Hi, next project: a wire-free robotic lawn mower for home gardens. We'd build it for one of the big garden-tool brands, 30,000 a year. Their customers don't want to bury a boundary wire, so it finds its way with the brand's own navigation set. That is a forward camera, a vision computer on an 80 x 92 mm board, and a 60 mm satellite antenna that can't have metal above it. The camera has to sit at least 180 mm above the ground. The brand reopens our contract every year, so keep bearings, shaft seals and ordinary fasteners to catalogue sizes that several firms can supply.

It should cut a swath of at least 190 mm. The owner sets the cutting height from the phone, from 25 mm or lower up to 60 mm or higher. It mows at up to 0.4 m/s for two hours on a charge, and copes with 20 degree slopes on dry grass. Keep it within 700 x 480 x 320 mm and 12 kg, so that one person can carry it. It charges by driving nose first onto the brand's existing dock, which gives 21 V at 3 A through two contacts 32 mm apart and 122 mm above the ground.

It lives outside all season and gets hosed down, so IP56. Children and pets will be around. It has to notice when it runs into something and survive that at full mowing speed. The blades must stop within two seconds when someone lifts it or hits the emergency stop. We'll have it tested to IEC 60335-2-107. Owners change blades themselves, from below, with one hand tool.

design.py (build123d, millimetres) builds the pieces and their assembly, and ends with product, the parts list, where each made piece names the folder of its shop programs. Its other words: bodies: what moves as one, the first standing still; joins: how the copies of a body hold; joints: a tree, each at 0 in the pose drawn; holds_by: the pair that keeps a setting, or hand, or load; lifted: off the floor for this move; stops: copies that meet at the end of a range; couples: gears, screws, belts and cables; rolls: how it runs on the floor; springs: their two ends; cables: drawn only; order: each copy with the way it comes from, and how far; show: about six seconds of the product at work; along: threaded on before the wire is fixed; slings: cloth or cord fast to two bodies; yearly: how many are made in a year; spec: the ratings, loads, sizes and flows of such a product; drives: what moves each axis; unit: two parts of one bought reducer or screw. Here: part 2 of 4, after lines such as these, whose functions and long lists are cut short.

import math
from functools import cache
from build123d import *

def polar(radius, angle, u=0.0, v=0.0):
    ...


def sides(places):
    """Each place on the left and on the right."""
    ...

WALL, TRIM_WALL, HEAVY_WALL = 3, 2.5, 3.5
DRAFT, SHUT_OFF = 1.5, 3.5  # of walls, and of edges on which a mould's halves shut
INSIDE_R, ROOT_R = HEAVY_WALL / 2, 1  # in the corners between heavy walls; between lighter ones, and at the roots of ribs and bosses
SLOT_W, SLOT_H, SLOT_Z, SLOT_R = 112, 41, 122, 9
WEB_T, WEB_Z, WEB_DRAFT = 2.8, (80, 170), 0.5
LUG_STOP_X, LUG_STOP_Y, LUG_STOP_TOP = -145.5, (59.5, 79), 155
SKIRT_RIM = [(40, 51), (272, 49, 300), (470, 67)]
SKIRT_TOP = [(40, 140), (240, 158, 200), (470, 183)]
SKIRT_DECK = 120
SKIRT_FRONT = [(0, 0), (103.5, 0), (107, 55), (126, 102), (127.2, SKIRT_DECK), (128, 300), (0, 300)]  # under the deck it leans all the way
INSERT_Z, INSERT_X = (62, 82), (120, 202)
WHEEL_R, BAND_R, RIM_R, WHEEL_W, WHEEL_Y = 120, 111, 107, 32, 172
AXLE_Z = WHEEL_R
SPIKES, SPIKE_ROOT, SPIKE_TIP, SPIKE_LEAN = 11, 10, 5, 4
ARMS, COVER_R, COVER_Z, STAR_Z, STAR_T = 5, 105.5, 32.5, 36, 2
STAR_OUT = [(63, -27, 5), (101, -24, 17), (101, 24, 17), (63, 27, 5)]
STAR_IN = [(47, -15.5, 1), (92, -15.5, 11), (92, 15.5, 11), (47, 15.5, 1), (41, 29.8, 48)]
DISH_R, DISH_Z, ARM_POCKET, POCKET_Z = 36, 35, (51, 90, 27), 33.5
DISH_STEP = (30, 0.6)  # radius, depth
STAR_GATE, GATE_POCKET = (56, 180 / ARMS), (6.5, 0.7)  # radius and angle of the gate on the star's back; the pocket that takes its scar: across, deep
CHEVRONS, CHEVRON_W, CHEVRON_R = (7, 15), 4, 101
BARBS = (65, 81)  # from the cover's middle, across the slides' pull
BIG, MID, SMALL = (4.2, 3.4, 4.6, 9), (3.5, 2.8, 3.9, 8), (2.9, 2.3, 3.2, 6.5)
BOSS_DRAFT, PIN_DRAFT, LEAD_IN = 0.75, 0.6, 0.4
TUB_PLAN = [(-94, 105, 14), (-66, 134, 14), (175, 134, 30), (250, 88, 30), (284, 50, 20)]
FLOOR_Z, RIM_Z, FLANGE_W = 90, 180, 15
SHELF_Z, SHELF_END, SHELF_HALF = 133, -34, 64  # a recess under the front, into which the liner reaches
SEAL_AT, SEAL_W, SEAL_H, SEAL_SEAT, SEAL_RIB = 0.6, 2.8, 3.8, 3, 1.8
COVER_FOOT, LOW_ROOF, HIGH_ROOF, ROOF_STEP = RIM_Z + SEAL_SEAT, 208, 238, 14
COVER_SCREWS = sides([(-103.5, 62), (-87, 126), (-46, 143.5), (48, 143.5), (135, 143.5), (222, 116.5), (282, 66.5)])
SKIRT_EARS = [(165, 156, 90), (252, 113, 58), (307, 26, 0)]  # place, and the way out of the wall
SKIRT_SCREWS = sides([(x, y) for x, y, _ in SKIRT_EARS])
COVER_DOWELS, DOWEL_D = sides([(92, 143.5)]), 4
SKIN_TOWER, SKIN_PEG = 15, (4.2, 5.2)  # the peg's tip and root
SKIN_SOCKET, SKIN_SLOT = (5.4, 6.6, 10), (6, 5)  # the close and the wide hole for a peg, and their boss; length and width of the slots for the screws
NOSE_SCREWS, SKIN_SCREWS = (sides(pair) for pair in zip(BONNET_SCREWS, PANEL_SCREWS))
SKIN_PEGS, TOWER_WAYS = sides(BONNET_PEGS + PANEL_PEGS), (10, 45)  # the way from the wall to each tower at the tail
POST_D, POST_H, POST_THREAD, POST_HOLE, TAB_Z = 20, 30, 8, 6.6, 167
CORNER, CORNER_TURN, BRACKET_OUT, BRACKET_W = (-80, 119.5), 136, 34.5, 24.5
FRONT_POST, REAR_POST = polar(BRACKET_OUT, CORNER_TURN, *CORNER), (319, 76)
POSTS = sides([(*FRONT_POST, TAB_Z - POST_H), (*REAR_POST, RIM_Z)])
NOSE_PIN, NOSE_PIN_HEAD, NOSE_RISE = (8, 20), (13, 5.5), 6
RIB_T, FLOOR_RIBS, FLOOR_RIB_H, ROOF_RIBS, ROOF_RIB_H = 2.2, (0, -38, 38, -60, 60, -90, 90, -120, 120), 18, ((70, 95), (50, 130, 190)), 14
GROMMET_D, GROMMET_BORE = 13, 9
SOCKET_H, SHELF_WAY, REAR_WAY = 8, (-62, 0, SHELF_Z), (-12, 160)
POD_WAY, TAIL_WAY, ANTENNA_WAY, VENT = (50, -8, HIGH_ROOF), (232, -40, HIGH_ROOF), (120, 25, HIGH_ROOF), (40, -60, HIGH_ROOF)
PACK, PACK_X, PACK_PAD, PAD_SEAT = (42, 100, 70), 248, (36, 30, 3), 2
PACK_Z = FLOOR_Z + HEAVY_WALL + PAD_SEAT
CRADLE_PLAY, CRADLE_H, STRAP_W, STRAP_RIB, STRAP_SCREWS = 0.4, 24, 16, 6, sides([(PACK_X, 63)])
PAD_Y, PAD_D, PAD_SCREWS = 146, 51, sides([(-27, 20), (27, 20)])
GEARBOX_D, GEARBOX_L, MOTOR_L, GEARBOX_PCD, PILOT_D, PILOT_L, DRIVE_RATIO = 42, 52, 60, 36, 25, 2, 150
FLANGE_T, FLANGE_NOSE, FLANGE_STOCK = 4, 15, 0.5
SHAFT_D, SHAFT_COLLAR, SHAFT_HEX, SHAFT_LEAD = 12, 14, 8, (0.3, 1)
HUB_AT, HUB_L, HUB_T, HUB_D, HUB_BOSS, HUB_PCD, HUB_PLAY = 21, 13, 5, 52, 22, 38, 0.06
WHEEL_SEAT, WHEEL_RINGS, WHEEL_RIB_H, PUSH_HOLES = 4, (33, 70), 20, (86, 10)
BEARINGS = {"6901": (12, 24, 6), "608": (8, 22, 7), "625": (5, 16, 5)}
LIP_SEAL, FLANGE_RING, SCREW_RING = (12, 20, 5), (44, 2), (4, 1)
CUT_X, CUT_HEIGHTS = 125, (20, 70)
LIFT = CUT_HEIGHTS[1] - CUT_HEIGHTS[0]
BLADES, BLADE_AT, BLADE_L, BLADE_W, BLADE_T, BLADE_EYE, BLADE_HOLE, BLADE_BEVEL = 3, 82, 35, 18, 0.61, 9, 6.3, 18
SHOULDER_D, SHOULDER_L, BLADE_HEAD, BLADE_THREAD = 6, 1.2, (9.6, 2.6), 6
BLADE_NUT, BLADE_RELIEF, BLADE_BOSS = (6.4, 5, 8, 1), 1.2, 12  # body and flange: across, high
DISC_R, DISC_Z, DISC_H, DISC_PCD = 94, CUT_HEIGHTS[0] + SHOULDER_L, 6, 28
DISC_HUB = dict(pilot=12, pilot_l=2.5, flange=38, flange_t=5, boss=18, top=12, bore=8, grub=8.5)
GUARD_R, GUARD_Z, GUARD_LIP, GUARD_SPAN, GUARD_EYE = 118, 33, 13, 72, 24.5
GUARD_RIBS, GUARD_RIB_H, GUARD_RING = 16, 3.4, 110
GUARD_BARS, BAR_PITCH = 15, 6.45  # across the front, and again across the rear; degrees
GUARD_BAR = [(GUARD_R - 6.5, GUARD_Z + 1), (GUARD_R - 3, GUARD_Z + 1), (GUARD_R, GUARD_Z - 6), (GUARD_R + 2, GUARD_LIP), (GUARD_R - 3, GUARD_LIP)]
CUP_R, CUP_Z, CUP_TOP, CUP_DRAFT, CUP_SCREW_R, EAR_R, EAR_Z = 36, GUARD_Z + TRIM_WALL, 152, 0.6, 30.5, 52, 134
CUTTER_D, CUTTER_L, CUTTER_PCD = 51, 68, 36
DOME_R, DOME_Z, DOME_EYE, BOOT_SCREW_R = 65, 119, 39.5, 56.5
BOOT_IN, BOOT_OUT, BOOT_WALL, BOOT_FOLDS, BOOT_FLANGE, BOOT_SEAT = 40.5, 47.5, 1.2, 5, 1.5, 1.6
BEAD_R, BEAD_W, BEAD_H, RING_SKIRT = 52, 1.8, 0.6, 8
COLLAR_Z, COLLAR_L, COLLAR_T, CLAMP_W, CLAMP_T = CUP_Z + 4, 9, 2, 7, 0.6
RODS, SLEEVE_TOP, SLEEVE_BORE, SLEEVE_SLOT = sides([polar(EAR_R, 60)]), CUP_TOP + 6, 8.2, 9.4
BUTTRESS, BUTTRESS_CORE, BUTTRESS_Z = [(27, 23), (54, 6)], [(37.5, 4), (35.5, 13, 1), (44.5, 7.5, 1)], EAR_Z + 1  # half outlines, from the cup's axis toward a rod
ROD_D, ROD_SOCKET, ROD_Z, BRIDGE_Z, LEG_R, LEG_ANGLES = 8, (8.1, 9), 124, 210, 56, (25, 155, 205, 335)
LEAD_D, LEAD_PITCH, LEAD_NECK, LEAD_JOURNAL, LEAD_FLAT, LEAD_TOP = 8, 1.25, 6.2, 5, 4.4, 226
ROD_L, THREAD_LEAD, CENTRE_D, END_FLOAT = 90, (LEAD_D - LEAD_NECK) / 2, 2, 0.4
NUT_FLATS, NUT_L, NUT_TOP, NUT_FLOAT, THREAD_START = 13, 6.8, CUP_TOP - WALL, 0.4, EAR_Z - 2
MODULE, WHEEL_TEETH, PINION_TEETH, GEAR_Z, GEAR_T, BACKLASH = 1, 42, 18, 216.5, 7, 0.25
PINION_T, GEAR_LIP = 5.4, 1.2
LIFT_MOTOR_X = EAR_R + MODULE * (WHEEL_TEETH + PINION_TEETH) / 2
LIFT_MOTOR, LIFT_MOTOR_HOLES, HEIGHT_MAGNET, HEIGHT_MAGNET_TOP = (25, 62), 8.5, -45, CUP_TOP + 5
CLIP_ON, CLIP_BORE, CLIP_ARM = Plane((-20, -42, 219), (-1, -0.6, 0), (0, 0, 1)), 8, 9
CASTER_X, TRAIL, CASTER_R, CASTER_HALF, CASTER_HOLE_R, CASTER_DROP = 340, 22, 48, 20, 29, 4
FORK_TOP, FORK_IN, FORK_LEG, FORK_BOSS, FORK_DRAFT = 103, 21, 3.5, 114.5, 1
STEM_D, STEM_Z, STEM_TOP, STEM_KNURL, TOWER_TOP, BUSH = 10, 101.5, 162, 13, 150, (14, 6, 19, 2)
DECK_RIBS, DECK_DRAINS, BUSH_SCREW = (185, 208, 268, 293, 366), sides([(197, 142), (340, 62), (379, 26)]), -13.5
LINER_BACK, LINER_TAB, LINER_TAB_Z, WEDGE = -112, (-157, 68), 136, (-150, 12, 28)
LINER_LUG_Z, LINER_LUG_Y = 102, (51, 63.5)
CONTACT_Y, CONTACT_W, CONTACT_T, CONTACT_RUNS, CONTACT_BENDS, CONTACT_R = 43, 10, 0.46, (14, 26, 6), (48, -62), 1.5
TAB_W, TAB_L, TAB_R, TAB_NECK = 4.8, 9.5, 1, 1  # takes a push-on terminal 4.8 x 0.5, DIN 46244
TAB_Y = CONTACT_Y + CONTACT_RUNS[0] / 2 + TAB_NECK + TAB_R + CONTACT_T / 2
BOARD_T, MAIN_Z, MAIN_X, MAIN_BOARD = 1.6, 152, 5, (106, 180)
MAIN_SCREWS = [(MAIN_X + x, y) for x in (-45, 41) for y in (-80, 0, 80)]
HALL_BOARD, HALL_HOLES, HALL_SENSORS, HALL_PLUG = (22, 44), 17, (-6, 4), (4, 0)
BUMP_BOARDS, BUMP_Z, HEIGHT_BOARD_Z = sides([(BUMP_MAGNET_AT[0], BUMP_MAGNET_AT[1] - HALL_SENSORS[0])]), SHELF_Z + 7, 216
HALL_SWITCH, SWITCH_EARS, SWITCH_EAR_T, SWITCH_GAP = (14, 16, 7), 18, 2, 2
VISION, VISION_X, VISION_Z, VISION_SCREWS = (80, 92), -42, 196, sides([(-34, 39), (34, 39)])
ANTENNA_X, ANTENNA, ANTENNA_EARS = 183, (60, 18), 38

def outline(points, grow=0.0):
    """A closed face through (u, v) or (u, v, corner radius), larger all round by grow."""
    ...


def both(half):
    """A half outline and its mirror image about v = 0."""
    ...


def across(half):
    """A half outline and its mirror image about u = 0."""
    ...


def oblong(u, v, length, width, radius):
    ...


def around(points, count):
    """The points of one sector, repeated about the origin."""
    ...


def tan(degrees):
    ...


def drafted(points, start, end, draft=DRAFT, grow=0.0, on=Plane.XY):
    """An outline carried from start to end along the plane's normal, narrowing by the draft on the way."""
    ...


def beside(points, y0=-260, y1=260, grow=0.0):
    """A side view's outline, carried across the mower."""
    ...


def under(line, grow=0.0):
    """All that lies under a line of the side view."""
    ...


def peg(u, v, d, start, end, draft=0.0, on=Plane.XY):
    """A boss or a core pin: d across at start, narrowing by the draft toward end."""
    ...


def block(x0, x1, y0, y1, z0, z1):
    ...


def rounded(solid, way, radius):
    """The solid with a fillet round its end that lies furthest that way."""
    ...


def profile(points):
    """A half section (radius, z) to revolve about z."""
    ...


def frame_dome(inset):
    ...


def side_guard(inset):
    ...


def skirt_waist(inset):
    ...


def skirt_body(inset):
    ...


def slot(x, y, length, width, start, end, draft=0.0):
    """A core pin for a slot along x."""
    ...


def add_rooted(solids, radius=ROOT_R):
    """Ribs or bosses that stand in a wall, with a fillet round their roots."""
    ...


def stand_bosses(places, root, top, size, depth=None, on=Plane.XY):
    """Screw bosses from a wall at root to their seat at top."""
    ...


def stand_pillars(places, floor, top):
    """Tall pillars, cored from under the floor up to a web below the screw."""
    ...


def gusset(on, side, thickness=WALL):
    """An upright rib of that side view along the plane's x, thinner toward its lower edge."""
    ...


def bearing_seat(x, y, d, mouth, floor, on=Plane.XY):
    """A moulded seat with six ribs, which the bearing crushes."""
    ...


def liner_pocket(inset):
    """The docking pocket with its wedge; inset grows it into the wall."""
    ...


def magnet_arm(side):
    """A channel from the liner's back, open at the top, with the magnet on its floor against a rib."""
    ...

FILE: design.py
@cache
def make_dock_liner():
    x, y = LINER_TAB
    with BuildPart() as liner:
        add(liner_pocket(TRIM_WALL))
        add([drafted(oblong(side * (y - 1.2), LINER_TAB_Z - 1.5, 19, 3, 0.5), -176, x + 8, 0.5, 0.17, Plane.YZ) for side in (-1, 1)])
        # below the tabs, two lugs bear on the frame's stops, so that a push can't tip the liner about its screws
        lug_end = LUG_STOP_X - HEAVY_WALL / 2 + (LUG_STOP_TOP - LINER_LUG_Z) * tan(WEB_DRAFT) - 0.1
        inner, outer = LINER_LUG_Y
        add([drafted(oblong(side * (inner + outer) / 2, LINER_LUG_Z, outer - inner, WALL, 0.5), -176, lug_end, 0.5, on=Plane.YZ) for side in (-1, 1)])
        add(liner_pocket(0), mode=Mode.SUBTRACT)
        add(frame_dome(HEAVY_WALL + 0.3), mode=Mode.INTERSECT)
        add([drafted(oblong(x + 8, side * y, 20, MID[2], 1.9), LINER_TAB_Z + 2, LINER_TAB_Z - 5, 0) for side in (-1, 1)], mode=Mode.SUBTRACT)
        # bosses and clocking ribs for the contacts, slots for their tabs, and the arms that hold the magnets under the tub
        add([peg(side * CONTACT_Y, SLOT_Z, 6.5, LINER_BACK + 8, LINER_BACK, -BOSS_DRAFT, Plane.YZ) for side in (-1, 1)])
        add([drafted(oblong(side * CONTACT_Y, SLOT_Z + way * (CONTACT_W / 2 + 0.9), 12, 1.5, 0.5), LINER_BACK - 1, LINER_BACK - TRIM_WALL - 1.5, 2, on=Plane.YZ) for side in (-1, 1) for way in (-1, 1)])
        for side in (-1, 1):
            add(magnet_arm(side))
            add([peg(side * CONTACT_Y, SLOT_Z, SMALL[1], LINER_BACK - 3, LINER_BACK + 9, PIN_DRAFT, Plane.YZ),
                 drafted(oblong(side * (TAB_Y - 0.4), SLOT_Z, 2, TAB_W + 0.8, 0.4), LINER_BACK - 3, LINER_BACK + 1, 0, on=Plane.YZ)], mode=Mode.SUBTRACT)
    return liner.part


@cache
def make_contact():
    """A foot with its screw hole at the origin, a leaf that rises along x to a turned-back tip, and a tab bent down behind."""
    at, heading, edges = Vector(-CONTACT_RUNS[0] / 2, CONTACT_T / 2), Vector(1, 0), []
    for run, bend in zip(CONTACT_RUNS, (*CONTACT_BENDS, 0)):
        edges.append(Edge.make_line(at, at + heading * run))
        at += heading * run
        if bend:
            centre = at + heading.rotate(Axis.Z, math.copysign(90, bend)) * (CONTACT_R + CONTACT_T / 2)
            edges.append(Edge.make_three_point_arc(*(centre + (at - centre).rotate(Axis.Z, bend * part) for part in (0, 0.5, 1))))
            at, heading = edges[-1] @ 1, heading.rotate(Axis.Z, bend)
    with BuildPart() as contact:
        with BuildSketch(Plane.YZ.offset(-CONTACT_RUNS[0] / 2)) as strip:
            with Locations((0, CONTACT_T / 2)):
                Rectangle(CONTACT_W, CONTACT_T)
        sweep(strip.sketch, Plane.XZ * Wire(edges))
        heel, back, foot = -CONTACT_RUNS[0] / 2, CONTACT_Y - TAB_Y, -TAB_R - TAB_L
        tab = [(heel, CONTACT_T), (back - CONTACT_T / 2, CONTACT_T, TAB_R + CONTACT_T), (back - CONTACT_T / 2, foot), (back + CONTACT_T / 2, foot), (back + CONTACT_T / 2, 0, TAB_R), (heel, 0)]
        extrude(Plane.XZ * outline(tab), TAB_W / 2, both=True)
        add(peg(0, 0, SMALL[2], -1, 1), mode=Mode.SUBTRACT)
    return contact.part


def insert_band(x0, x1, grow=0.0):
    low, top = INSERT_Z
    return beside([(x0, low), (x1 + 3 * (x1 > INSERT_X[1]), low), (x1 - 3 * (x1 > INSERT_X[1]), top), (x0, top)], 168, 230, grow)


def skirt_front(grow=0.0):
    """What is cut away ahead of the skirt, clear of the wheels."""
    return [beside(SKIRT_FRONT, grow=grow), block(0, SKIRT_FRONT[-2][0] + grow, -160 - grow, 160 + grow, 0, 110)]


@cache
def make_skirt():
    under_deck, deck_top = SKIRT_DECK - WALL / 2, SKIRT_DECK + WALL / 2
    bush_d = BUSH[0]
    with BuildPart() as skirt:
        add(skirt_waist(0) & under(SKIRT_TOP))
        add_rooted([side_guard(0), side_guard(0).mirror(Plane.XZ)], 0.8)
        add([skirt_body(HEAVY_WALL), under(SKIRT_RIM), *skirt_front()], mode=Mode.SUBTRACT)
        seat = insert_band(INSERT_X[0], INSERT_X[1] + 11, 0.3) - side_guard(1.5)
        add([seat, seat.mirror(Plane.XZ)], mode=Mode.SUBTRACT)
        # the deck round the tub, its ribs and screw towers, the caster's tower and the lift switch's pillars
        add((skirt_waist(1) & block(140, 450, -200, 200, under_deck, deck_top)) - drafted(both(TUB_PLAN), under_deck - 1, deck_top + 1, 0, 0.5))
        fillet(skirt.edges(Select.NEW).filter_by(lambda edge: edge.bounding_box().size.Z < 0.1), WALL / 2)
        add_rooted([peg(x, y, 15, RIM_Z - WALL, SKIRT_DECK, -1) for x, y in SKIRT_SCREWS])
        add([hole for x, y in SKIRT_SCREWS for hole in (peg(x, y, 10.2, RIM_Z - 2 * WALL, under_deck, -1), peg(x, y, BIG[2], RIM_Z, RIM_Z - 8))], mode=Mode.SUBTRACT)
        add_rooted(peg(CASTER_X, 0, bush_d + 5.5, TOWER_TOP, SKIRT_DECK, -1))
        add([peg(CASTER_X + BUSH_SCREW, 0, SMALL[3], TOWER_TOP, deck_top, -PIN_DRAFT), drafted(oblong(CASTER_X - 10, 0, 4, RIB_T, 0.4), TOWER_TOP, deck_top, -PIN_DRAFT)])
        for turn in (0, 130, 230):
            add(drafted(oblong(17, 0, 17, 2.4, 0.5), deck_top, TOWER_TOP - 12, 0.8, on=Plane((CASTER_X, 0, 0), Vector(1, 0).rotate(Axis.Z, turn), (0, 0, 1))))
        ribs = [oblong(CASTER_X + 55, 0, 62, RIB_T, 0.4), *(oblong(x, 0, RIB_T, 390, 0.4) for x in DECK_RIBS)]
        for rib in ribs:
            add((drafted(rib, SKIRT_DECK, deck_top + ROOF_RIB_H, 1) & skirt_waist(1)) - drafted(both(TUB_PLAN), under_deck, RIM_Z, 0, 1.5))
        stand_pillars(sides([(CASTER_X, SWITCH_EARS)]), under_deck, STEM_TOP + SWITCH_GAP)
        add([peg(CASTER_X, 0, bush_d, end, end + way * 7) for end, way in ((under_deck, 1), (TOWER_TOP, -1))], mode=Mode.SUBTRACT)
        add(peg(CASTER_X, 0, bush_d - 0.4, under_deck, TOWER_TOP, PIN_DRAFT), mode=Mode.SUBTRACT)
        add([peg(CASTER_X + BUSH_SCREW, 0, SMALL[1], end, (under_deck + TOWER_TOP) / 2, PIN_DRAFT) for end in (under_deck, TOWER_TOP)], mode=Mode.SUBTRACT)
        # the driver's way to the rear screws of cover and skins, and a drain in every other bay
        add([peg(x, y, 11, under_deck, deck_top) for x, y, *_ in COVER_SCREWS + SKIN_SCREWS + DECK_DRAINS if x > DECK_RIBS[0]], mode=Mode.SUBTRACT)
    return skirt.part


@cache
def make_right_insert():
    low, top = INSERT_Z
    with BuildPart() as insert:
        add(side_guard(-0.6) & insert_band(*INSERT_X))
        add(side_guard(1.48), mode=Mode.SUBTRACT)
        add([block(INSERT_X[0] + 2, INSERT_X[0] + 8, 160, 230, z - 0.8, z + 0.8) - side_guard(0.2) for z in (low + 6.5, top - 6.5)], mode=Mode.SUBTRACT)
    return insert.part


@cache
def make_left_insert():
    with BuildPart() as insert:
        add(make_right_insert())
        mirror(about=Plane.XZ, mode=Mode.REPLACE)
    return insert.part


# ---------------------------------------------------------------- drive wheels

def wheel_rim():
    """The wheel body's outside, on which the tread is moulded."""
    return [(0, 0), (RIM_R - 0.4, 0), (RIM_R + 0.2, COVER_Z - TRIM_WALL), (0, COVER_Z - TRIM_WALL)]


@cache
def make_wheel_body():
    top, bore = COVER_Z - TRIM_WALL, RIM_R - 3
    with BuildPart() as wheel:
        revolve(profile(wheel_rim()), Axis.Z)
        # hollow, with a bead for the cover, a raised seat on the hub, rings and ribs
        revolve(profile([(0, WHEEL_SEAT), (27, WHEEL_SEAT), (29, HEAVY_WALL), (bore - 0.2, HEAVY_WALL, 1.5), (bore + 0.55, top - 4.7), (bore - 0.3, top - 3.8), (bore - 0.3, top - 2.8), (bore + 0.6, top), (0, top)]), Axis.Z, mode=Mode.SUBTRACT)
        for r in WHEEL_RINGS:
            revolve(profile([(r - 1.3, WALL), (r + 1.3, WALL), (r + 0.9, WHEEL_RIB_H + 1), (r - 0.9, WHEEL_RIB_H + 1)]), Axis.Z)
        for k in range(2 * ARMS):
            add(drafted(oblong((bore + WHEEL_RINGS[0] + 1) / 2, 0, bore - WHEEL_RINGS[0] + 1, RIB_T, 0.4), WALL, WHEEL_RIB_H, 1).rotate(Axis.Z, k * 180 / ARMS))
        with Locations((0, 0, WHEEL_SEAT)):
            Hole(HUB_BOSS / 2 + 0.15)
            with PolarLocations(HUB_PCD / 2, 3):
                Hole(5.5 / 2)
            # to push the cover off from behind
            with PolarLocations(PUSH_HOLES[0], 2, 90 / ARMS):
                Hole(PUSH_HOLES[1] / 2)
    return wheel.part


def spike(way):
    """One spike on the +x side, from the tread's middle toward one edge."""
    middle = WHEEL_W / 2
    ends = [Wire.make_polygon([(r, -width / 2, middle), (r, width / 2, middle), (r - 0.2, width / 2 - 0.25, middle + way * reach), (r - 0.2, 0.25 - width / 2, middle + way * reach)])
            for r, width, reach in ((BAND_R - 1, SPIKE_ROOT + 0.5, middle - 0.3), (WHEEL_R, SPIKE_TIP, middle - SPIKE_LEAN))]
    return Solid.make_loft(ends, ruled=True)


@cache
def make_tread():
    with BuildPart() as tread:
        revolve(profile([(RIM_R - 1, 0), (BAND_R - 0.8, 0), (BAND_R - 0.2, 0.6), (BAND_R + 0.3, WHEEL_W / 2), (BAND_R - 0.2, WHEEL_W - 0.6), (BAND_R - 0.8, WHEEL_W),
                         (COVER_R + 0.4, WHEEL_W), (COVER_R + 0.5, WHEEL_W - 3)]), Axis.Z)
        add([spike(2 * (k % 2) - 1).rotate(Axis.Z, k * 180 / SPIKES) for k in range(2 * SPIKES)])
        revolve(profile(wheel_rim()), Axis.Z, mode=Mode.SUBTRACT)
    return tread.part


@cache
def cover_body(inset):
    """The wheel cover's face: a disc, the star's pedestal, the raised hub with its dish, which runs out into one arm, and a pocket in each of the other four."""
    near, far, width = ARM_POCKET
    top = STAR_Z + STAR_T + 0.2
    body = peg(0, 0, 2 * COVER_R - 0.1 * inset, 20, COVER_Z - inset)
    body += drafted(around(STAR_OUT, ARMS), COVER_Z - 0.5 - inset, STAR_Z - inset, 28, 2.5 - inset * 0.7)
    body += drafted(around(STAR_IN, ARMS), STAR_Z - 0.5 - inset, top - inset, 3, -0.2 - inset)
    pockets = [drafted(oblong((near + far) / 2, 0, far - near, width, 9), top + 0.5 - inset, POCKET_Z - inset, 30, inset * 0.7).rotate(Axis.Z, k * 360 / ARMS) for k in range(1, ARMS)]
    dish = [peg(0, 0, 2 * DISH_R + inset * 1.4, top + 0.5 - inset, DISH_Z - inset, 35), drafted(oblong(far / 2 + 5, 0, far - 10, width, 9), top + 0.5 - inset, DISH_Z - inset, 35, inset * 0.7)]
    return body.cut(*pockets).cut(dish[0]).cut(dish[1])


@cache
def make_wheel_cover():
    under_rim, bore = COVER_Z - TRIM_WALL, RIM_R - 3
    with BuildPart() as cover:
        add(cover_body(0) & block(-120, 120, -120, 120, under_rim, 50))
        add(cover_body(TRIM_WALL), mode=Mode.SUBTRACT)
        with BuildSketch(Plane.XY.offset(COVER_Z - 0.8)):
            for offset in CHEVRONS[::-1]:
                add(outline(around(STAR_OUT, ARMS), offset + CHEVRON_W))
                add(outline(around(STAR_OUT, ARMS), offset), mode=Mode.SUBTRACT)
            Circle(CHEVRON_R, mode=Mode.INTERSECT)
        extrude(amount=1, mode=Mode.SUBTRACT)
        with BuildSketch(Plane.XY.offset(DISH_Z)):
            Circle(DISH_STEP[0])
            SlotCenterPoint((ARM_POCKET[1] / 2, 0), (ARM_POCKET[1] - 14, 0), ARM_POCKET[2] - 9)
        extrude(amount=-DISH_STEP[1], mode=Mode.SUBTRACT)
        # under the star, a pocket for its gate in each of the five ways that it fits
        with BuildSketch(Plane.XY.offset(STAR_Z)):
            with PolarLocations(STAR_GATE[0], ARMS, STAR_GATE[1]):
                Circle(GATE_POCKET[0] / 2)
        extrude(amount=-GATE_POCKET[1], taper=10, mode=Mode.SUBTRACT)
        # a locating ring with four barbs, which go 0.7 behind the wheel's bead under a thumb and let go on a ramp
        revolve(profile([(bore - 2.6, under_rim + 0.3), (bore - 2.2, under_rim - 9), (bore - 0.9, under_rim - 9), (bore - 0.4, under_rim + 0.3)]), Axis.Z)
        barb = revolve(profile([(bore - 1.2, under_rim - 9), (bore - 0.9, under_rim - 9), (bore + 0.4, under_rim - 5.6), (bore + 0.4, under_rim - 4.8), (bore - 1.2, under_rim - 3.1)]), Axis.Z, mode=Mode.PRIVATE)
        add([barb & block(side * BARBS[0], side * BARBS[1], -COVER_R, COVER_R, 0, COVER_Z) for side in (-1, 1)])
    return cover.part


@cache
def make_star():
    with BuildPart() as star:
        add(drafted(around(STAR_OUT, ARMS), 0, STAR_T, 5))
        add(drafted(around(STAR_IN, ARMS), 0, STAR_T, -5), mode=Mode.SUBTRACT)
    return star.part


# ---------------------------------------------------------------- chassis

def tub_wall(z):
    """How far the tub's outside lies inside its plan at that height."""
    return (RIM_Z - z) * tan(DRAFT)


def corner_plane(side, z=0.0):
    """At a front corner of the tub, with x pointing out of its wall."""
    return Plane((CORNER[0], side * CORNER[1], z), Vector(*polar(1, side * CORNER_TURN)), (0, 0, 1))


@cache
def tub_body(inset):
    """The tub: a flat floor, the shelf at the front and the cutter's dome; the wall keeps its thickness round every corner."""
    plain = drafted(both(TUB_PLAN), RIM_Z + 10, FLOOR_Z + inset, DRAFT, 10 * tan(DRAFT) - inset)
    shelf = drafted(both([(-120, SHELF_HALF, 6), (SHELF_END, SHELF_HALF, 6)]), FLOOR_Z - 1, SHELF_Z + inset, DRAFT, inset)
    dome = peg(CUT_X, 0, 2 * (DOME_R + inset), FLOOR_Z - 1, DOME_Z + inset, 2)
    hollows = [rounded(hollow, (0, 0, 1), INSIDE_R + inset) for hollow in (shelf, dome)]
    body = plain - hollows
    return body.fillet(INSIDE_R + HEAVY_WALL - inset, {*new_edges(plain, *hollows, combined=body), *body.faces().sort_by(Axis.Z)[0].edges()})


def pad_plane(side):
    """On the tub's pad for a wheel drive, with z pointing outward."""
    return Plane((0, side * PAD_Y, AXLE_Z), (1, 0, 0), (0, side, 0))


def pad_bore(side):
    return peg(0, 0, GEARBOX_D + 0.9, 0, -19, PIN_DRAFT, pad_plane(side))


REAR_WALL = Plane((TUB_PLAN[-1][0] - tub_wall(REAR_WAY[1]), *REAR_WAY), (0, 1, 0), Vector(1, 0, -tan(DRAFT)))
LEGS = [polar(LEG_R, angle) for angle in LEG_ANGLES]
BOOT_SCREWS = [polar(BOOT_SCREW_R, 45 + 90 * k) for k in range(4)]
CUP_SCREWS = [polar(CUP_SCREW_R, 45 + 90 * k) for k in range(4)]
CUTTER_SCREWS = [polar(CUTTER_PCD / 2, 45 + 90 * k) for k in range(4)]
ON_CUTTER = Plane((CUT_X, 0, 0))


def tub_flange():
    with BuildSketch() as flange:
        add(outline(both(TUB_PLAN), FLANGE_W))
        for x, y, way in SKIRT_EARS:
            for side in (-1, 1):
                SlotCenterPoint(polar(-6, side * way, x, side * y), (x, side * y), 22)
        for side in (-1, 1):
            add(outline([(262, side * 62), (REAR_POST[0] + 12, side * (REAR_POST[1] - 13), 11), (REAR_POST[0] + 12, side * (REAR_POST[1] + 12), 11), (256, side * 98)]))
    return flange.sketch


def pack_room(low, high, grow, draft=0.0):
    return drafted(oblong(PACK_X, 0, *PACK[:2], 9), low, high, draft, grow)

@cache
def make_tub():
    roof, pad_root = DOME_Z + HEAVY_WALL, TUB_PLAN[1][1] - tub_wall(FLOOR_Z) - 0.6 - PAD_Y
    _, seat, width = BEARINGS["625"]
    with BuildPart() as tub:
        add(tub_body(0) & block(-200, 400, -200, 200, 0, RIM_Z - 1))
        # flange with the seal's groove, the cover's screw pads and dowels, and the ears for skirt and posts
        extrude(Plane.XY.offset(RIM_Z - WALL) * tub_flange(), WALL, dir=(0, 0, 1))
        fillet(tub.edges(Select.NEW), INSIDE_R)
        add(tub_body(HEAVY_WALL), mode=Mode.SUBTRACT)
        for edge in (SEAL_AT - 2.2 - SEAL_RIB, SEAL_AT + 2.2):
            extrude(Plane.XY.offset(RIM_Z) * (outline(both(TUB_PLAN), edge + SEAL_RIB) - outline(both(TUB_PLAN), edge)), SEAL_SEAT, dir=(0, 0, 1))
        add([peg(x, y, 7.6, COVER_FOOT, RIM_Z, -2) for x, y in COVER_SCREWS] + [drafted(oblong(x + 0.75, y, 10.5, 8, 1), COVER_FOOT, RIM_Z, -2) for x, y, _ in NOSE_SCREWS])
        add([pin for x, y in COVER_DOWELS for pin in (peg(x, y, DOWEL_D, RIM_Z, COVER_FOOT + WALL, 0.5), peg(x, y, DOWEL_D - 0.2, COVER_FOOT + WALL, COVER_FOOT + 6, 18))])
        add_rooted([peg(x, y, BIG[3], RIM_Z + 11, RIM_Z - 1, -BOSS_DRAFT) for x, y in SKIRT_SCREWS])
        foot = TAB_Z - POST_H - WALL
        for side in (-1, 1):
            web = [corner_plane(side, z) * outline(oblong(out, 0, WALL, width_at, 0.5)) for z, out, width_at in ((RIM_Z, FLANGE_W, BRACKET_W + 2 * (RIM_Z - foot) * tan(SHUT_OFF)), (foot, FLANGE_W + 2.5, BRACKET_W))]
            add(Solid.make_loft([face.outer_wire() for face in web], ruled=True))
            add(drafted([(17, -12), (BRACKET_OUT + 12, -12, 11), (BRACKET_OUT + 12, 12, 11), (17, 12)], TAB_Z - POST_H, foot, 2, on=corner_plane(side)))
        # gussets under the posts' brackets and ears and the skirt's ears
        top, shelf = RIM_Z - 2, TAB_Z - POST_H - 2
        for side in (-1, 1):
            cheek = [(-5, top), (FLANGE_W, top), (FLANGE_W + 2.5, shelf), (BRACKET_OUT + 5, shelf), (BRACKET_OUT + 5, shelf - 4), (FLANGE_W + 2.5, shelf - 14), (-5, shelf - 14)]
            add_rooted([gusset(corner_plane(side).shift_origin(corner_plane(side).from_local_coords((0, aside, 0))), cheek) - tub_body(1.5) for aside in (-9, 9)])
            ribs = [gusset(Plane((REAR_POST[0], side * REAR_POST[1], 0)), [(-66, top), (-8, top), (-8, top - 5), (-54, top - 26), (-66, top - 26)], 2.6)]
            ribs += [gusset(Plane((x, side * y, 0), Vector(*polar(1, side * way)), (0, 0, 1)), [(-27, top), (-9, top), (-9, top - 5), (-22, top - 16), (-27, top - 16)], 2.6) for x, y, way in SKIRT_EARS]
            add([rib - tub_body(1.5) for rib in ribs])
        # the guides of the front posts' shoulder screws
        pin, guide = NOSE_PIN[0], NOSE_PIN[1] - NOSE_RISE
        add([peg(x, y, pin + 8, z - 1, z - guide, 1) for x, y, z in POSTS[:2]])
        add([peg(x, y, pin + 0.3, z, z - guide, -0.5) for x, y, z in POSTS[:2]] + [peg(x, y, POST_HOLE, z, z - WALL) for x, y, z in POSTS[2:]], mode=Mode.SUBTRACT)
        add([peg(x, y, BIG[2], COVER_FOOT, RIM_Z - WALL) for x, y in COVER_SCREWS] + [slot(x, y, *SKIN_SLOT, RIM_Z - WALL, COVER_FOOT) for x, y, _ in NOSE_SCREWS]
            + [peg(x, y, BIG[1], RIM_Z - WALL, RIM_Z + 12, PIN_DRAFT) for x, y in SKIRT_SCREWS], mode=Mode.SUBTRACT)
        # pads for the wheel drives
        for side in (-1, 1):
            add_rooted([peg(0, 0, PAD_D, 0, pad_root, -1, pad_plane(side)), *(peg(u, v, BIG[3], 0, pad_root, -BOSS_DRAFT, pad_plane(side)) for u, v in PAD_SCREWS)])
            for u, v in PAD_SCREWS:
                add(drafted(oblong(29, 0, 11, 2.2, 0.4), pad_root, -1, 1, on=pad_plane(side).rotated((0, side * math.degrees(math.atan2(v, u)), 0))))
            add([pad_bore(side), peg(0, 0, GEARBOX_D + 0.9 + 2 * LEAD_IN, 0, -1, 45, pad_plane(side)), *(peg(u, v, BIG[1], 0, -13, PIN_DRAFT, pad_plane(side)) for u, v in PAD_SCREWS)], mode=Mode.SUBTRACT)
        # on the dome: sockets of the rods, the lead screw's bearing seat, bosses of the bridge and the boot
        add_rooted([peg(x, y, 13, EAR_Z, roof - 1, -1, ON_CUTTER) for x, y in RODS] + [peg(x, y, MID[3], EAR_Z - 3, roof - 1, -1, ON_CUTTER) for x, y in BOOT_SCREWS])
        add_rooted([peg(x, y, MID[3], EAR_Z, roof - 1, -BOSS_DRAFT, ON_CUTTER) for x, y in LEGS])
        add(peg(EAR_R, 0, seat + 5, ROD_Z + width, roof - 1, -1, ON_CUTTER))
        add([peg(x, y, MID[1], EAR_Z, roof, PIN_DRAFT, ON_CUTTER) for x, y in LEGS], mode=Mode.SUBTRACT)
        bearing_seat(EAR_R, 0, seat, ROD_Z + width, ROD_Z, ON_CUTTER)
        add([peg(x, y, ROD_D - 0.06, EAR_Z, ROD_Z, on=ON_CUTTER) for x, y in RODS] + [peg(x, y, MID[1], DOME_Z, EAR_Z - 5, PIN_DRAFT, ON_CUTTER) for x, y in BOOT_SCREWS]
            + [peg(EAR_R, 0, seat - 3, ROD_Z, roof, on=ON_CUTTER), peg(0, 0, 2 * DOME_EYE, DOME_Z, roof, -2, ON_CUTTER)], mode=Mode.SUBTRACT)
        # ribs from the dome across the floor and up the walls, and the battery's cradle
        room = drafted(both(TUB_PLAN), RIM_Z, FLOOR_Z + FLOOR_RIB_H, 4.5, -HEAVY_WALL - 4.5)
        ribs = [drafted(oblong(DOME_R + 61, 0, 120, RIB_T + 0.6, 1), FLOOR_Z + 2, RIM_Z - 6, PIN_DRAFT, on=ON_CUTTER.rotated((0, 0, angle))) for angle in FLOOR_RIBS]
        floor, shelf = FLOOR_Z + HEAVY_WALL, SHELF_Z + HEAVY_WALL
        cradle = pack_room(floor - 1, floor + CRADLE_H, CRADLE_PLAY + 2.6, PIN_DRAFT) - pack_room(floor - 1, floor + CRADLE_H, CRADLE_PLAY, -PIN_DRAFT)
        middle, *others = ((rib & tub_body(1)) - room - pack_room(FLOOR_Z, RIM_Z, 1.5) for rib in ribs)
        for rib in (cradle, *others):
            add_rooted(rib)
        add(middle)
        # the pillars of the battery's strap, the boards' pillars and bosses, and the holes of two sockets
        stand_pillars(STRAP_SCREWS, FLOOR_Z, PACK_Z + PACK[2])
        stand_pillars([place for place in MAIN_SCREWS if place != MAIN_SCREWS[1]], FLOOR_Z, MAIN_Z)
        stand_bosses([MAIN_SCREWS[1]], shelf, MAIN_Z, SMALL)
        stand_bosses([(x + way * HALL_HOLES, y) for x, y in BUMP_BOARDS for way in (-1, 1)], shelf, BUMP_Z, SMALL, 5.5)
        add([peg(*SHELF_WAY[:2], GROMMET_D, SHELF_Z, shelf), peg(0, 0, GROMMET_D, 1, -5, on=REAR_WALL)], mode=Mode.SUBTRACT)
    return tub.part


def ring_seat(x, y, z, way):
    """For an O-ring 4 x 1 round a screw in a face at z, squeezed by a fifth."""
    bore, cord = SCREW_RING
    return peg(x, y, bore + 2.5 * cord, z, z + way * 0.8 * cord, 3)


@cache
def cover_shape(inset):
    """The sealed cover's dome: low over the boards, high over the lift."""
    plain = drafted(both(TUB_PLAN), COVER_FOOT - 5, HIGH_ROOF - inset, DRAFT, -0.4 - inset)
    step = beside([(-120, LOW_ROOF), (ROOF_STEP - 4, LOW_ROOF, 4), (ROOF_STEP + 6, HIGH_ROOF + 10), (-120, HIGH_ROOF + 10)], grow=inset)
    body = plain - step
    return body.fillet(INSIDE_R + HEAVY_WALL - inset, {*new_edges(plain, step, combined=body), *body.faces().sort_by(Axis.Z)[-1].edges()})


@cache
def make_sealed_cover():
    with BuildPart() as cover:
        add(cover_shape(0) & block(-200, 400, -200, 200, COVER_FOOT + 1, 300))
        extrude(Plane.XY.offset(COVER_FOOT) * outline(both(TUB_PLAN), FLANGE_W), WALL, dir=(0, 0, 1))
        fillet(cover.edges(Select.NEW), INSIDE_R)
        add(cover_shape(HEAVY_WALL), mode=Mode.SUBTRACT)
        along, crosswise = ROOF_RIBS
        for side in (-1, 1):
            for rib in [oblong(140, side * y, 280, RIB_T, 0.4) for y in along] + [oblong(x, side * (along[0] + 40), RIB_T, 80, 0.4) for x in crosswise]:
                add(drafted(rib, HIGH_ROOF - 2, HIGH_ROOF - HEAVY_WALL - ROOF_RIB_H, 1) & cover_shape(1))
        # closed towers with the pegs of bonnet and panels, and at the tail the towers of their screws, each on an ear with a web to the wall
        tip, root = SKIN_PEG
        add([part for x, y, z in SKIN_PEGS for part in (peg(x, y, 15, z, z - SKIN_TOWER - 1, -1), peg(x, y, root, z, z + 2, 1), peg(x, y, tip, z + 5, z + 2, -8))])
        add([peg(x, y, 10.2, z - WALL, z - SKIN_TOWER - HEAVY_WALL, -1) for x, y, z in SKIN_PEGS], mode=Mode.SUBTRACT)
        for (x, y, z), way in zip(SKIN_SCREWS, (side * way for way in TOWER_WAYS for side in (-1, 1))):
            out = Plane((x, y, 0), Vector(*polar(1, way)), (0, 0, 1))
            add([drafted(oblong(-6, 0, 34, 22, 10), COVER_FOOT, COVER_FOOT + WALL, 0, on=out) - cover_shape(1), peg(x, y, 15, z, COVER_FOOT + WALL, -1)])
            add_rooted(drafted(oblong(-24, 0, 40, 2.8, 0.9), COVER_FOOT + 1, z - 12, PIN_DRAFT, on=out) & (drafted(both(TUB_PLAN), COVER_FOOT, z, 0, 40) - cover_shape(1)))
        add([hole for x, y, z in SKIN_SCREWS for hole in (peg(x, y, 10.2, z - WALL, COVER_FOOT, -1), slot(x, y, *SKIN_SLOT, z - WALL, z))], mode=Mode.SUBTRACT)
        add_rooted([peg(x, y, BIG[3] - 0.5, COVER_FOOT + 13, COVER_FOOT + 1, -BOSS_DRAFT) for x, y in COVER_SCREWS])
        add_rooted([peg(ANTENNA_X, side * ANTENNA_EARS, MID[3], HIGH_ROOF - 13.5, HIGH_ROOF - WALL, -BOSS_DRAFT) for side in (-1, 1)])
        stand_bosses([(VISION_X + x, y) for x, y in VISION_SCREWS], LOW_ROOF - WALL, VISION_Z, SMALL)
        add([drafted(oblong(x, y, DOWEL_D + 0.2, DOWEL_D + 0.2 + 1.2 * (y > 0), DOWEL_D / 2), COVER_FOOT, COVER_FOOT + WALL, 0) for x, y in COVER_DOWELS], mode=Mode.SUBTRACT)
        add([peg(x, y, BIG[1], COVER_FOOT, COVER_FOOT + 11, PIN_DRAFT) for x, y in COVER_SCREWS] + [peg(ANTENNA_X, side * ANTENNA_EARS, MID[1], HIGH_ROOF, HIGH_ROOF - 11.5, PIN_DRAFT) for side in (-1, 1)]
            + [slot(x, y, *SKIN_SLOT, z - WALL, z) for x, y, z in NOSE_SCREWS] + [peg(x, y, GROMMET_D, z, z - HEAVY_WALL) for x, y, z in (POD_WAY, TAIL_WAY, ANTENNA_WAY, VENT)], mode=Mode.SUBTRACT)
    return cover.part


@cache
def make_cover_seal():
    with BuildPart() as seal:
        with BuildSketch():
            add(outline(both(TUB_PLAN), SEAL_AT + SEAL_W / 2))
            add(outline(both(TUB_PLAN), SEAL_AT - SEAL_W / 2), mode=Mode.SUBTRACT)
        extrude(amount=SEAL_H)
        fillet(seal.edges().filter_by(Axis.Z, reverse=True), 1)
    return seal.part


@cache
def make_pack_strap():
    """A channel that holds the battery down on its pads; z = 0 lies on the battery."""
    length = 2 * STRAP_SCREWS[1][1] + STRAP_W
    with BuildPart() as strap:
        add(drafted(oblong(0, 0, STRAP_W, length, 5), 0, WALL + STRAP_RIB))
        add(rounded(drafted(oblong(0, 0, STRAP_W, length, 5), WALL, WALL + STRAP_RIB, -DRAFT, -TRIM_WALL), (0, 0, -1), TRIM_WALL / 2), mode=Mode.SUBTRACT)
        with Locations(*((0, y, WALL) for _, y in STRAP_SCREWS)):
            Hole(SMALL[2] / 2)
    return strap.part


@cache
def make_pack_pad():
    with BuildPart() as pad:
        with BuildSketch():
            RectangleRounded(*PACK_PAD[:2], 3)
        extrude(amount=PACK_PAD[2])
    return pad.part


# ---------------------------------------------------------------- wheel drive

GEARBOX_SCREWS = [polar(GEARBOX_PCD / 2, 90 * k) for k in range(4)]


def flange_bores():
    """From the gearbox's side: (diameter, depth) of its pilot, the 6901 bearing, which slides in (H7), the lip seal and the shaft's way."""
    bearing = PILOT_L + BEARINGS["6901"][2]
    return [(PILOT_D, PILOT_L), (BEARINGS["6901"][1] + 0.02, bearing), (LIP_SEAL[1], bearing + LIP_SEAL[2]), (SHAFT_D + 3, FLANGE_NOSE)]


def ring_groove(z, way):
    """For an O-ring 44 x 2 in a face at z, squeezed by a quarter."""
    r, floor = FLANGE_RING[0] / 2, z + way * 0.75 * FLANGE_RING[1]
    return profile([(r - 0.4, z), (r + 2.5, z), (r + 2.35, floor), (r - 0.25, floor)])


def motor_flange(stock):
    """With stock: the die casting, before its bores are turned."""
    with BuildPart() as flange:
        add(drafted(oblong(0, 0, 2 * PAD_SCREWS[-1][0] + 12, 2 * PAD_SCREWS[-1][1] + 14, 7), 0, FLANGE_T, 3))
        revolve(profile([(0, FLANGE_T), (14.3, FLANGE_T), (14, FLANGE_NOSE - 4.5), (12.6, FLANGE_NOSE, 1), (0, FLANGE_NOSE)]), Axis.Z)
        revolve(ring_groove(0, 1), Axis.Z, mode=Mode.SUBTRACT)
        start = 0
        for d, end in flange_bores():
            add(peg(0, 0, d - 2 * stock, start - 0.6 * stock if start else 0, end - 0.6 * stock * (end < FLANGE_NOSE), 3 if stock else 0), mode=Mode.SUBTRACT)
            if start and not stock and end < FLANGE_NOSE:
                add(peg(0, 0, d + 2 * LEAD_IN, start, start + LEAD_IN, 45), mode=Mode.SUBTRACT)
            start = end
        add([ring_seat(x, y, 0, 1) for x, y in GEARBOX_SCREWS], mode=Mode.SUBTRACT)
        add([peg(x, y, 4.6, 0, FLANGE_T, 2) for x, y in GEARBOX_SCREWS] + [peg(x, y, 4.9, 0, FLANGE_T, 2) for x, y in PAD_SCREWS], mode=Mode.SUBTRACT)
    return flange.part


@cache
def make_motor_flange():
    return motor_flange(0)


def flatted(d, flat):
    """A round section with one flat."""
    with BuildSketch() as section:
        Circle(d / 2)
        with Locations(((flat - d) / 2 - 0.5, 0)):
            Rectangle(flat + 1, 2 * d, mode=Mode.INTERSECT)
    return section.sketch


def hexagon(flats):
    with BuildSketch() as section:
        RegularPolygon(flats / 2, 6, major_radius=False)
    return section.sketch


def wheel_hub(tapped):
    """Its nut, at 10 Nm, clamps it against 46 mm2 of the shaft's shoulder with 140 MPa."""
    with BuildPart() as hub:
        revolve(profile([(0, 0), (HUB_D / 2, 0), (HUB_D / 2, HUB_T), (HUB_BOSS / 2, HUB_T), (HUB_BOSS / 2, HUB_L), (0, HUB_L)]), Axis.Z)
        extrude(hexagon(SHAFT_HEX + HUB_PLAY), HUB_L, mode=Mode.SUBTRACT)
        if tapped:
            with Locations((0, 0, HUB_T)), PolarLocations(HUB_PCD / 2, 3):
                Hole(5 / 2)
    return hub.part


@cache
def make_wheel_hub():
    return wheel_hub(True)


# ---------------------------------------------------------------- cutter and lift

def cup_radius(z):
    return CUP_R + (z - CUP_Z) * tan(CUP_DRAFT)


def nut_slot(grow=0.0, reach=14):
    """Open to the rear: the lift's nut floats sideways in it, and can't turn."""
    room = oblong(0, NUT_TOP - NUT_L / 2 - 0.1, NUT_FLATS + 2 * NUT_FLOAT, NUT_L + 0.2, 0.3)
    return drafted(room, EAR_R - NUT_FLATS / math.sqrt(3) - NUT_FLOAT - grow, EAR_R + reach, -0.5, grow, Plane.YZ)


def motor_cup(drilled):
    """The rods' common plane stands 26 from the lead screw and the sleeves are 24 long, so rods and thread run in silicone grease, which harms neither tub nor boot.
    The left sleeve locates it; the right one is a slot toward the left, which takes up shrinkage and swelling."""
    sleeves, nut_foot = [(x, y, 14.5) for x, y in RODS], NUT_TOP - NUT_L - WALL
    with BuildPart() as cup:
        revolve(profile([(0, CUP_Z), (CUP_R, CUP_Z), (cup_radius(CUP_TOP), CUP_TOP), (0, CUP_TOP)]), Axis.Z)
        with BuildSketch(Plane.XY.offset(CUP_TOP - WALL)):
            Circle(cup_radius(CUP_TOP) + 3)
            for x, y, d in (*sleeves, (HEIGHT_MAGNET, 0, 11.5)):
                SlotCenterPoint((x / 2, y / 2), (x, y), d + 1)
        extrude(amount=WALL)
        fillet(cup.edges(Select.NEW), WALL / 2)
        add(drafted([(CUP_R - 1, -9.6), (EAR_R + 8.5, -9.6, 1), (EAR_R + 8.5, 9.6, 1), (CUP_R - 1, 9.6)], CUP_TOP, nut_foot, 1))
        add(drafted(oblong(CUP_R + 3.5, 0, 3.4, 13.6, 0.8), nut_foot, NUT_TOP, 1), mode=Mode.SUBTRACT)
        for x, y, d in sleeves:
            add(peg(x, y, d, CUP_TOP - WALL, EAR_Z, 1))
            # a buttress, cored from below, carries blows on the guard from the cup's wall to the sleeve
            outward = Plane((0, 0, 0), (x, y, 0), (0, 0, 1))
            add(drafted(both(BUTTRESS), CUP_TOP, BUTTRESS_Z, 1, on=outward))
            add(drafted(both(BUTTRESS_CORE), BUTTRESS_Z, CUP_TOP - WALL, 1, on=outward), mode=Mode.SUBTRACT)
        add([peg(x, y, 14, CUP_TOP, SLEEVE_TOP, 1) for x, y in RODS] + [peg(HEIGHT_MAGNET, 0, 10, CUP_TOP, HEIGHT_MAGNET_TOP, 2)])
        revolve(profile([(0, CUP_Z + WALL), (CUP_R - WALL, CUP_Z + WALL, WALL / 2), (cup_radius(CUP_TOP) - WALL, CUP_TOP), (0, CUP_TOP)]), Axis.Z, mode=Mode.SUBTRACT)
        revolve(ring_groove(CUP_Z + WALL, -1), Axis.Z, mode=Mode.SUBTRACT)
        add([peg(x, y, 7, CUP_Z + 13.5, CUP_Z + WALL, -1) for x, y in CUP_SCREWS])
        add([peg(x, y, MID[1], CUP_Z, CUP_Z + 11.5, PIN_DRAFT) for x, y in CUP_SCREWS]
            + [peg(x, y, SLEEVE_BORE, SLEEVE_TOP, EAR_Z) if drilled else peg(x, y, SLEEVE_BORE - 0.5, SLEEVE_TOP, EAR_Z, PIN_DRAFT) for x, y in RODS]
            + [nut_slot(), peg(EAR_R, 0, LEAD_D + 3 * NUT_FLOAT, CUP_TOP, nut_foot), peg(HEIGHT_MAGNET, 0, 6.15, HEIGHT_MAGNET_TOP, HEIGHT_MAGNET_TOP - 3),
               peg(HEIGHT_MAGNET, 0, 4.5, CUP_TOP - WALL, CUP_TOP, 2)], mode=Mode.SUBTRACT)
        if drilled:
            with BuildSketch(Plane.XY.offset(EAR_Z)), Locations(RODS[1]):
                RectangleRounded(SLEEVE_BORE, SLEEVE_SLOT, ROD_D / 2)
            extrude(amount=SLEEVE_TOP - EAR_Z, mode=Mode.SUBTRACT)
        with Locations((0, 0, CUP_Z + WALL)):
            Hole(22.2 / 2, WALL)
            with Locations(*CUTTER_SCREWS):
                Hole(4.5 / 2, WALL)
    return cup.part


@cache
def make_motor_cup():
    return motor_cup(True)


def boot_line(wall):
    """The bellows' folds from its collar on the cup up to the dome, wall further out."""
    low, top = COLLAR_Z + COLLAR_L + 1.5, DOME_Z - 3
    return [((BOOT_OUT if k % 2 else BOOT_IN) + wall, low + (top - low) * k / (2 * BOOT_FOLDS)) for k in range(2 * BOOT_FOLDS + 1)]


@cache
def make_boot():
    """Only the bead on its flange is squeezed, by a quarter."""
    head, wall, neck, shoulder = DOME_Z - BOOT_SEAT, BOOT_WALL * 1.6, CUP_R - 0.2, COLLAR_Z + COLLAR_L
    outside = [(neck + COLLAR_T, COLLAR_Z), (neck + COLLAR_T, shoulder - 1), *boot_line(wall - 0.4), (BOOT_IN + wall - 0.4, head), (DOME_R - 3, head), (DOME_R - 3, head + BOOT_FLANGE)]
    bead = [(BEAD_R + way * BEAD_W / 2, head + BOOT_FLANGE + high) for way, high in ((1, 0), (0.3, BEAD_H), (-0.3, BEAD_H), (-1, 0))]
    inside = [(BOOT_IN - 0.4, head + BOOT_FLANGE), *boot_line(-0.4)[::-1], (neck, shoulder - 1), (neck, COLLAR_Z)]
    with BuildPart() as boot:
        revolve(profile(outside + bead + inside), Axis.Z)
        add([peg(x, y, 6.6, head - 1, head + 3) for x, y in BOOT_SCREWS], mode=Mode.SUBTRACT)
    return boot.part


@cache
def make_boot_ring():
    """A channel, stiff enough to press the boot's bead between its screws."""
    inner, outer = BOOT_OUT + 3.1, DOME_R - 2.4
    with BuildPart() as ring:
        revolve(profile([(inner, WALL), (inner + 0.2, -RING_SKIRT), (inner + 2, -RING_SKIRT), (inner + 2.2, 0, ROOT_R), (outer - 2.4, 0, ROOT_R), (outer - 2.2, -RING_SKIRT), (outer - 0.2, -RING_SKIRT), (outer, WALL)]), Axis.Z)
        # flat seats for the screws, and spacers through the boot's flange, which set its squeeze
        add([peg(x, y, 7, 0, -2 * ROOT_R, -2) for x, y in BOOT_SCREWS], mode=Mode.SUBTRACT)
        add([peg(x, y, 6.4, WALL, WALL + BOOT_SEAT, 3) for x, y in BOOT_SCREWS])
        with Locations(*((x, y, WALL + BOOT_SEAT) for x, y in BOOT_SCREWS)):
            Hole(MID[2] / 2)
    return ring.part


def guard_section(inset):
    """The guard from its axis down to its flared lip, inset from the outside."""
    top = GUARD_Z + TRIM_WALL - inset
    return [(0, top), (GUARD_R - 1 - inset, top, 6 - inset), (GUARD_R + 1.5 - inset, GUARD_LIP + 4 - 0.6 * inset, 4), (GUARD_R + 7 - 1.4 * inset, GUARD_LIP + 2 - 0.8 * inset)]


def guard_mouth(grow=0.0):
    """Front and rear, where the guard's skirt is cut back to let the grass in."""
    half = GUARD_R * math.cos(math.radians(GUARD_SPAN / 2))
    return drafted(across([(half + 3, 0), (half - 5, GUARD_Z - 6, 5)]), -150, 150, 0, grow, Plane.YZ)


@cache
def make_guard():
    with BuildPart() as guard:
        revolve(profile([*guard_section(0), (GUARD_R + 7, GUARD_LIP), *guard_section(TRIM_WALL)[::-1]]), Axis.Z)
        add(guard_mouth(), mode=Mode.SUBTRACT)
        # bars across both mouths, which let grass in and keep out feet that come in level with the blades
        turns = [way + (k - (GUARD_BARS - 1) / 2) * BAR_PITCH for way in (0, 180) for k in range(GUARD_BARS)]
        add([gusset(Plane((0, 0, 0), Vector(*polar(1, turn)), (0, 0, 1)), GUARD_BAR) for turn in turns])
        # a collar that locates it on the cup, and ribs from there to a ring at the rim
        top, collar = GUARD_Z + TRIM_WALL, CUP_R + 1.4
        for r in (collar, GUARD_RING):
            revolve(profile([(r - 1.1, top), (r + 1.1, top), (r + 0.95, top + GUARD_RIB_H), (r - 0.95, top + GUARD_RIB_H)]), Axis.Z)
        for k in range(GUARD_RIBS):
            add(drafted(oblong((collar + GUARD_RING) / 2, 0, GUARD_RING - collar, 1.9, 0.3), top, top + GUARD_RIB_H, 2).rotate(Axis.Z, k * 360 / GUARD_RIBS))
        with Locations((0, 0, GUARD_Z + TRIM_WALL)):
            Hole(GUARD_EYE, TRIM_WALL)
            with Locations(*CUP_SCREWS):
                Hole(MID[2] / 2, TRIM_WALL)
    return guard.part


@cache
def make_disc():
    with BuildPart() as disc:
        revolve(profile([(0, 0), (DISC_R, 0), (DISC_R - 0.3, DISC_H), (DISC_R - 2.3, DISC_H), (DISC_R - 2.6, WALL), (0, WALL)]), Axis.Z)
        for k in range(2 * BLADES):
            add(drafted(oblong(58, 0, 69, 2.2, 0.4), WALL, DISC_H - 0.2, 2).rotate(Axis.Z, (k + 0.5) * 180 / BLADES))
        add([peg(*polar(BLADE_AT, k * 360 / BLADES), BLADE_BOSS, WALL, BLADE_NUT[1], 2) for k in range(BLADES)])
        with Locations((0, 0, WALL)):
            Hole(DISC_HUB["pilot"] / 2 + 0.1)
            with PolarLocations(DISC_PCD / 2, 3):
                Hole(4.5 / 2)
            with PolarLocations(BLADE_AT, BLADES):
                Hole(BLADE_NUT[0] / 2)
    return disc.part


@cache
def make_disc_hub():
    """z = 0 is the face that the disc is screwed to."""
    h = DISC_HUB
    with BuildPart() as hub:
        revolve(profile([(h["bore"] / 2, -h["pilot_l"]), (h["pilot"] / 2 - LEAD_IN, -h["pilot_l"]), (h["pilot"] / 2, LEAD_IN - h["pilot_l"]), (h["pilot"] / 2, 0), (h["flange"] / 2, 0), (h["flange"] / 2, h["flange_t"]),
                         (h["boss"] / 2, h["flange_t"]), (h["boss"] / 2, h["top"]), (h["bore"] / 2, h["top"])]), Axis.Z)
        with Locations((0, 0, h["flange_t"])), PolarLocations(DISC_PCD / 2, 3):
            Hole(4 / 2)
        add(peg(0, h["grub"], 4, 0, -h["boss"], on=Plane.YZ), mode=Mode.SUBTRACT)
    return hub.part


@cache
def make_blade():
    with BuildPart() as blade:
        with BuildSketch():
            with Locations((BLADE_L / 2 - BLADE_EYE, 0)):
                RectangleRounded(BLADE_L, BLADE_W, 1)
            Circle(BLADE_HOLE / 2, mode=Mode.SUBTRACT)
        extrude(amount=BLADE_T)
        for side in (-1, 1):
            edge = side * BLADE_W / 2
            extrude(Plane.YZ * outline([(edge, 0), (edge, 2), (edge - side * 2 / tan(BLADE_BEVEL), 2)]), BLADE_L, both=True, mode=Mode.SUBTRACT)
    return blade.part


@cache
def make_blade_screw():
    """z = 0 is the face of the head on which the blade lies; the M4 thread runs out one pitch short of the shoulder."""
    d, high = BLADE_HEAD
    shoulder, end, blank = -SHOULDER_L, -SHOULDER_L - BLADE_THREAD, (4 - 0.65 * 0.7) / 2
    with BuildPart() as screw:
        revolve(profile([(0, high), (d / 2, high, 0.8), (d / 2, 0), (SHOULDER_D / 2, 0), (SHOULDER_D / 2, shoulder), (blank, shoulder), (blank, shoulder - 0.7), (2, shoulder - 0.7), (2, end), (0, end)]), Axis.Z)
        with BuildSketch(Plane.XY.offset(high)):
            RegularPolygon(1.5, 6, major_radius=False)
        extrude(amount=-2, mode=Mode.SUBTRACT)
    return screw.part


@cache
def make_bridge():
    top, middle, upper_stop, rod_end = BRIDGE_Z + WALL, BRIDGE_Z + WALL / 2, SLEEVE_TOP + LIFT, ROD_Z + ROD_L + 0.2
    _, seat, width = BEARINGS["625"]
    with BuildPart() as bridge:
        with BuildSketch(Plane.XY.offset(BRIDGE_Z)):
            Circle(LEG_R + 10)
            SlotCenterPoint((EAR_R, 0), (LIFT_MOTOR_X, 0), LIFT_MOTOR[0] + 7)
        extrude(amount=WALL)
        add([peg(x, y, 15.6, BRIDGE_Z, EAR_Z, 0.8) for x, y in LEGS] + [peg(x, y, 13, end, middle, -1) for x, y in RODS for end in (upper_stop, rod_end + TRIM_WALL)]
            + [peg(EAR_R, 0, seat + 5, BRIDGE_Z - width, BRIDGE_Z, -1)])
        board = sides([(HEIGHT_MAGNET - HALL_SENSORS[0], HALL_HOLES)])
        add([peg(x, y, SMALL[3], BRIDGE_Z - 4.5, BRIDGE_Z, -BOSS_DRAFT) for x, y in board])
        stand_bosses(board, top, HEIGHT_BOARD_Z, SMALL, 8.6)
        stand_bosses([(0, CLIP_ARM)], top - CLIP_ON.origin.Z, 0, SMALL, 10, CLIP_ON)
        bearing_seat(EAR_R, 0, seat, BRIDGE_Z - width, BRIDGE_Z)
        add([hole for x, y in LEGS for hole in (peg(x, y, 10.8, top, EAR_Z + WALL, 0.8), peg(x, y, MID[2], EAR_Z, EAR_Z + 5))], mode=Mode.SUBTRACT)
        # the left rod's socket is round, and the right one a slot that takes up their pitch error
        left, right = RODS
        add([peg(*left, ROD_SOCKET[0], rod_end, upper_stop, -PIN_DRAFT), drafted(oblong(*right, *ROD_SOCKET, ROD_D / 2), rod_end, upper_stop, -PIN_DRAFT)], mode=Mode.SUBTRACT)
        with Locations((0, 0, top)):
            Hole(28, WALL)
            with Locations((EAR_R, 0)):
                Hole(seat / 2 - 1.5, WALL)
            with Locations((LIFT_MOTOR_X, 0)):
                Hole(7.2 / 2, WALL)
                with Locations((0, -LIFT_MOTOR_HOLES), (0, LIFT_MOTOR_HOLES)):
                    Hole(3.4 / 2, WALL)
    return bridge.part


def lead_screw_steps():
    """(diameter, height of its upper end): journal, neck, thread, neck, journal, clip's groove, end."""
    width = BEARINGS["625"][2]
    clip = GEAR_Z + GEAR_T + 0.1
    return [(LEAD_JOURNAL, ROD_Z + width), (LEAD_NECK, THREAD_START), (LEAD_D, CUP_TOP + LIFT), (LEAD_NECK, BRIDGE_Z - width - END_FLOAT), (LEAD_JOURNAL, clip), (4, clip + 0.8), (LEAD_JOURNAL, LEAD_TOP)]


@cache
def make_lead_screw():
    section, start = [], ROD_Z
    for d, end in lead_screw_steps():
        lead = THREAD_LEAD if d == LEAD_D else 0
        section += [(d / 2, start + lead), (d / 2, end - lead)]
        start = end
    r = LEAD_JOURNAL / 2
    with BuildPart() as screw:
        revolve(profile([(0, ROD_Z), *section[:-1], (r, LEAD_TOP - 0.4), (r - 0.4, LEAD_TOP), (CENTRE_D / 2, LEAD_TOP), (0, LEAD_TOP - CENTRE_D / 2 / tan(30))]), Axis.Z)
        add(block(LEAD_FLAT - r, 5, -5, 5, GEAR_Z, LEAD_TOP + 1), mode=Mode.SUBTRACT)
    return screw.part


def gear_outline(teeth):
    """Involute teeth at 20 degrees; the first one points along x."""
    pitch = MODULE * teeth / 2
    base, root, tip = pitch * math.cos(math.radians(20)), pitch - 1.25 * MODULE, pitch + MODULE

    def half_angle(r):
        roll = math.acos(min(base / r, 1))
        return math.degrees((math.pi * MODULE / 2 - BACKLASH / 2) / (2 * pitch) + tan(20) - math.radians(20) - math.tan(roll) + roll)

    radii, edges = [root + (tip - root) * k / 5 for k in range(6)], []
    for k in range(teeth):
        up, down, following = ([Vector(*polar(r, step * 360 / teeth + way * half_angle(r))) for r in radii] for step, way in ((k, -1), (k, 1), (k + 1, -1)))
        edges += [Edge.make_spline(up), Edge.make_line(up[-1], down[-1]), Edge.make_spline(down[::-1]), Edge.make_line(down[0], following[0])]
    return Face(Wire(edges))


@cache
def make_lift_gear():
    rim = MODULE * (WHEEL_TEETH / 2 - 4)
    with BuildPart() as gear:
        extrude(gear_outline(WHEEL_TEETH), GEAR_T, dir=(0, 0, 1))
        # the lip that keeps the pinion on its shaft
        add(peg(0, 0, MODULE * (WHEEL_TEETH + 5), GEAR_T - GEAR_LIP, GEAR_T))
        revolve(profile([(5.4, 2.6), (rim - 0.2, 2.6), (rim, GEAR_T), (5.2, GEAR_T)]), Axis.Z, mode=Mode.SUBTRACT)
        extrude(flatted(LEAD_JOURNAL + 0.1, LEAD_FLAT + 0.1), GEAR_T, mode=Mode.SUBTRACT)
    return gear.part


@cache
def make_lift_pinion():
    with BuildPart() as pinion:
        extrude(gear_outline(PINION_TEETH), PINION_T, dir=(0, 0, 1))
        revolve(profile([(4.1, 2.6), (5.6, 2.6), (5.7, PINION_T), (4, PINION_T)]), Axis.Z, mode=Mode.SUBTRACT)
        extrude(flatted(3.94, 3.45), PINION_T, mode=Mode.SUBTRACT)
    return pinion.part


# ---------------------------------------------------------------- caster

def fork_side():
    return [(-15, FORK_TOP + 1), (-13, FORK_TOP - 14, 10), (TRAIL - 9, CASTER_R - 11, 9), (TRAIL + 12, CASTER_R - 11, 9), (TRAIL + 16, FORK_TOP - 2.5), (TRAIL + 16, FORK_TOP + 1)]
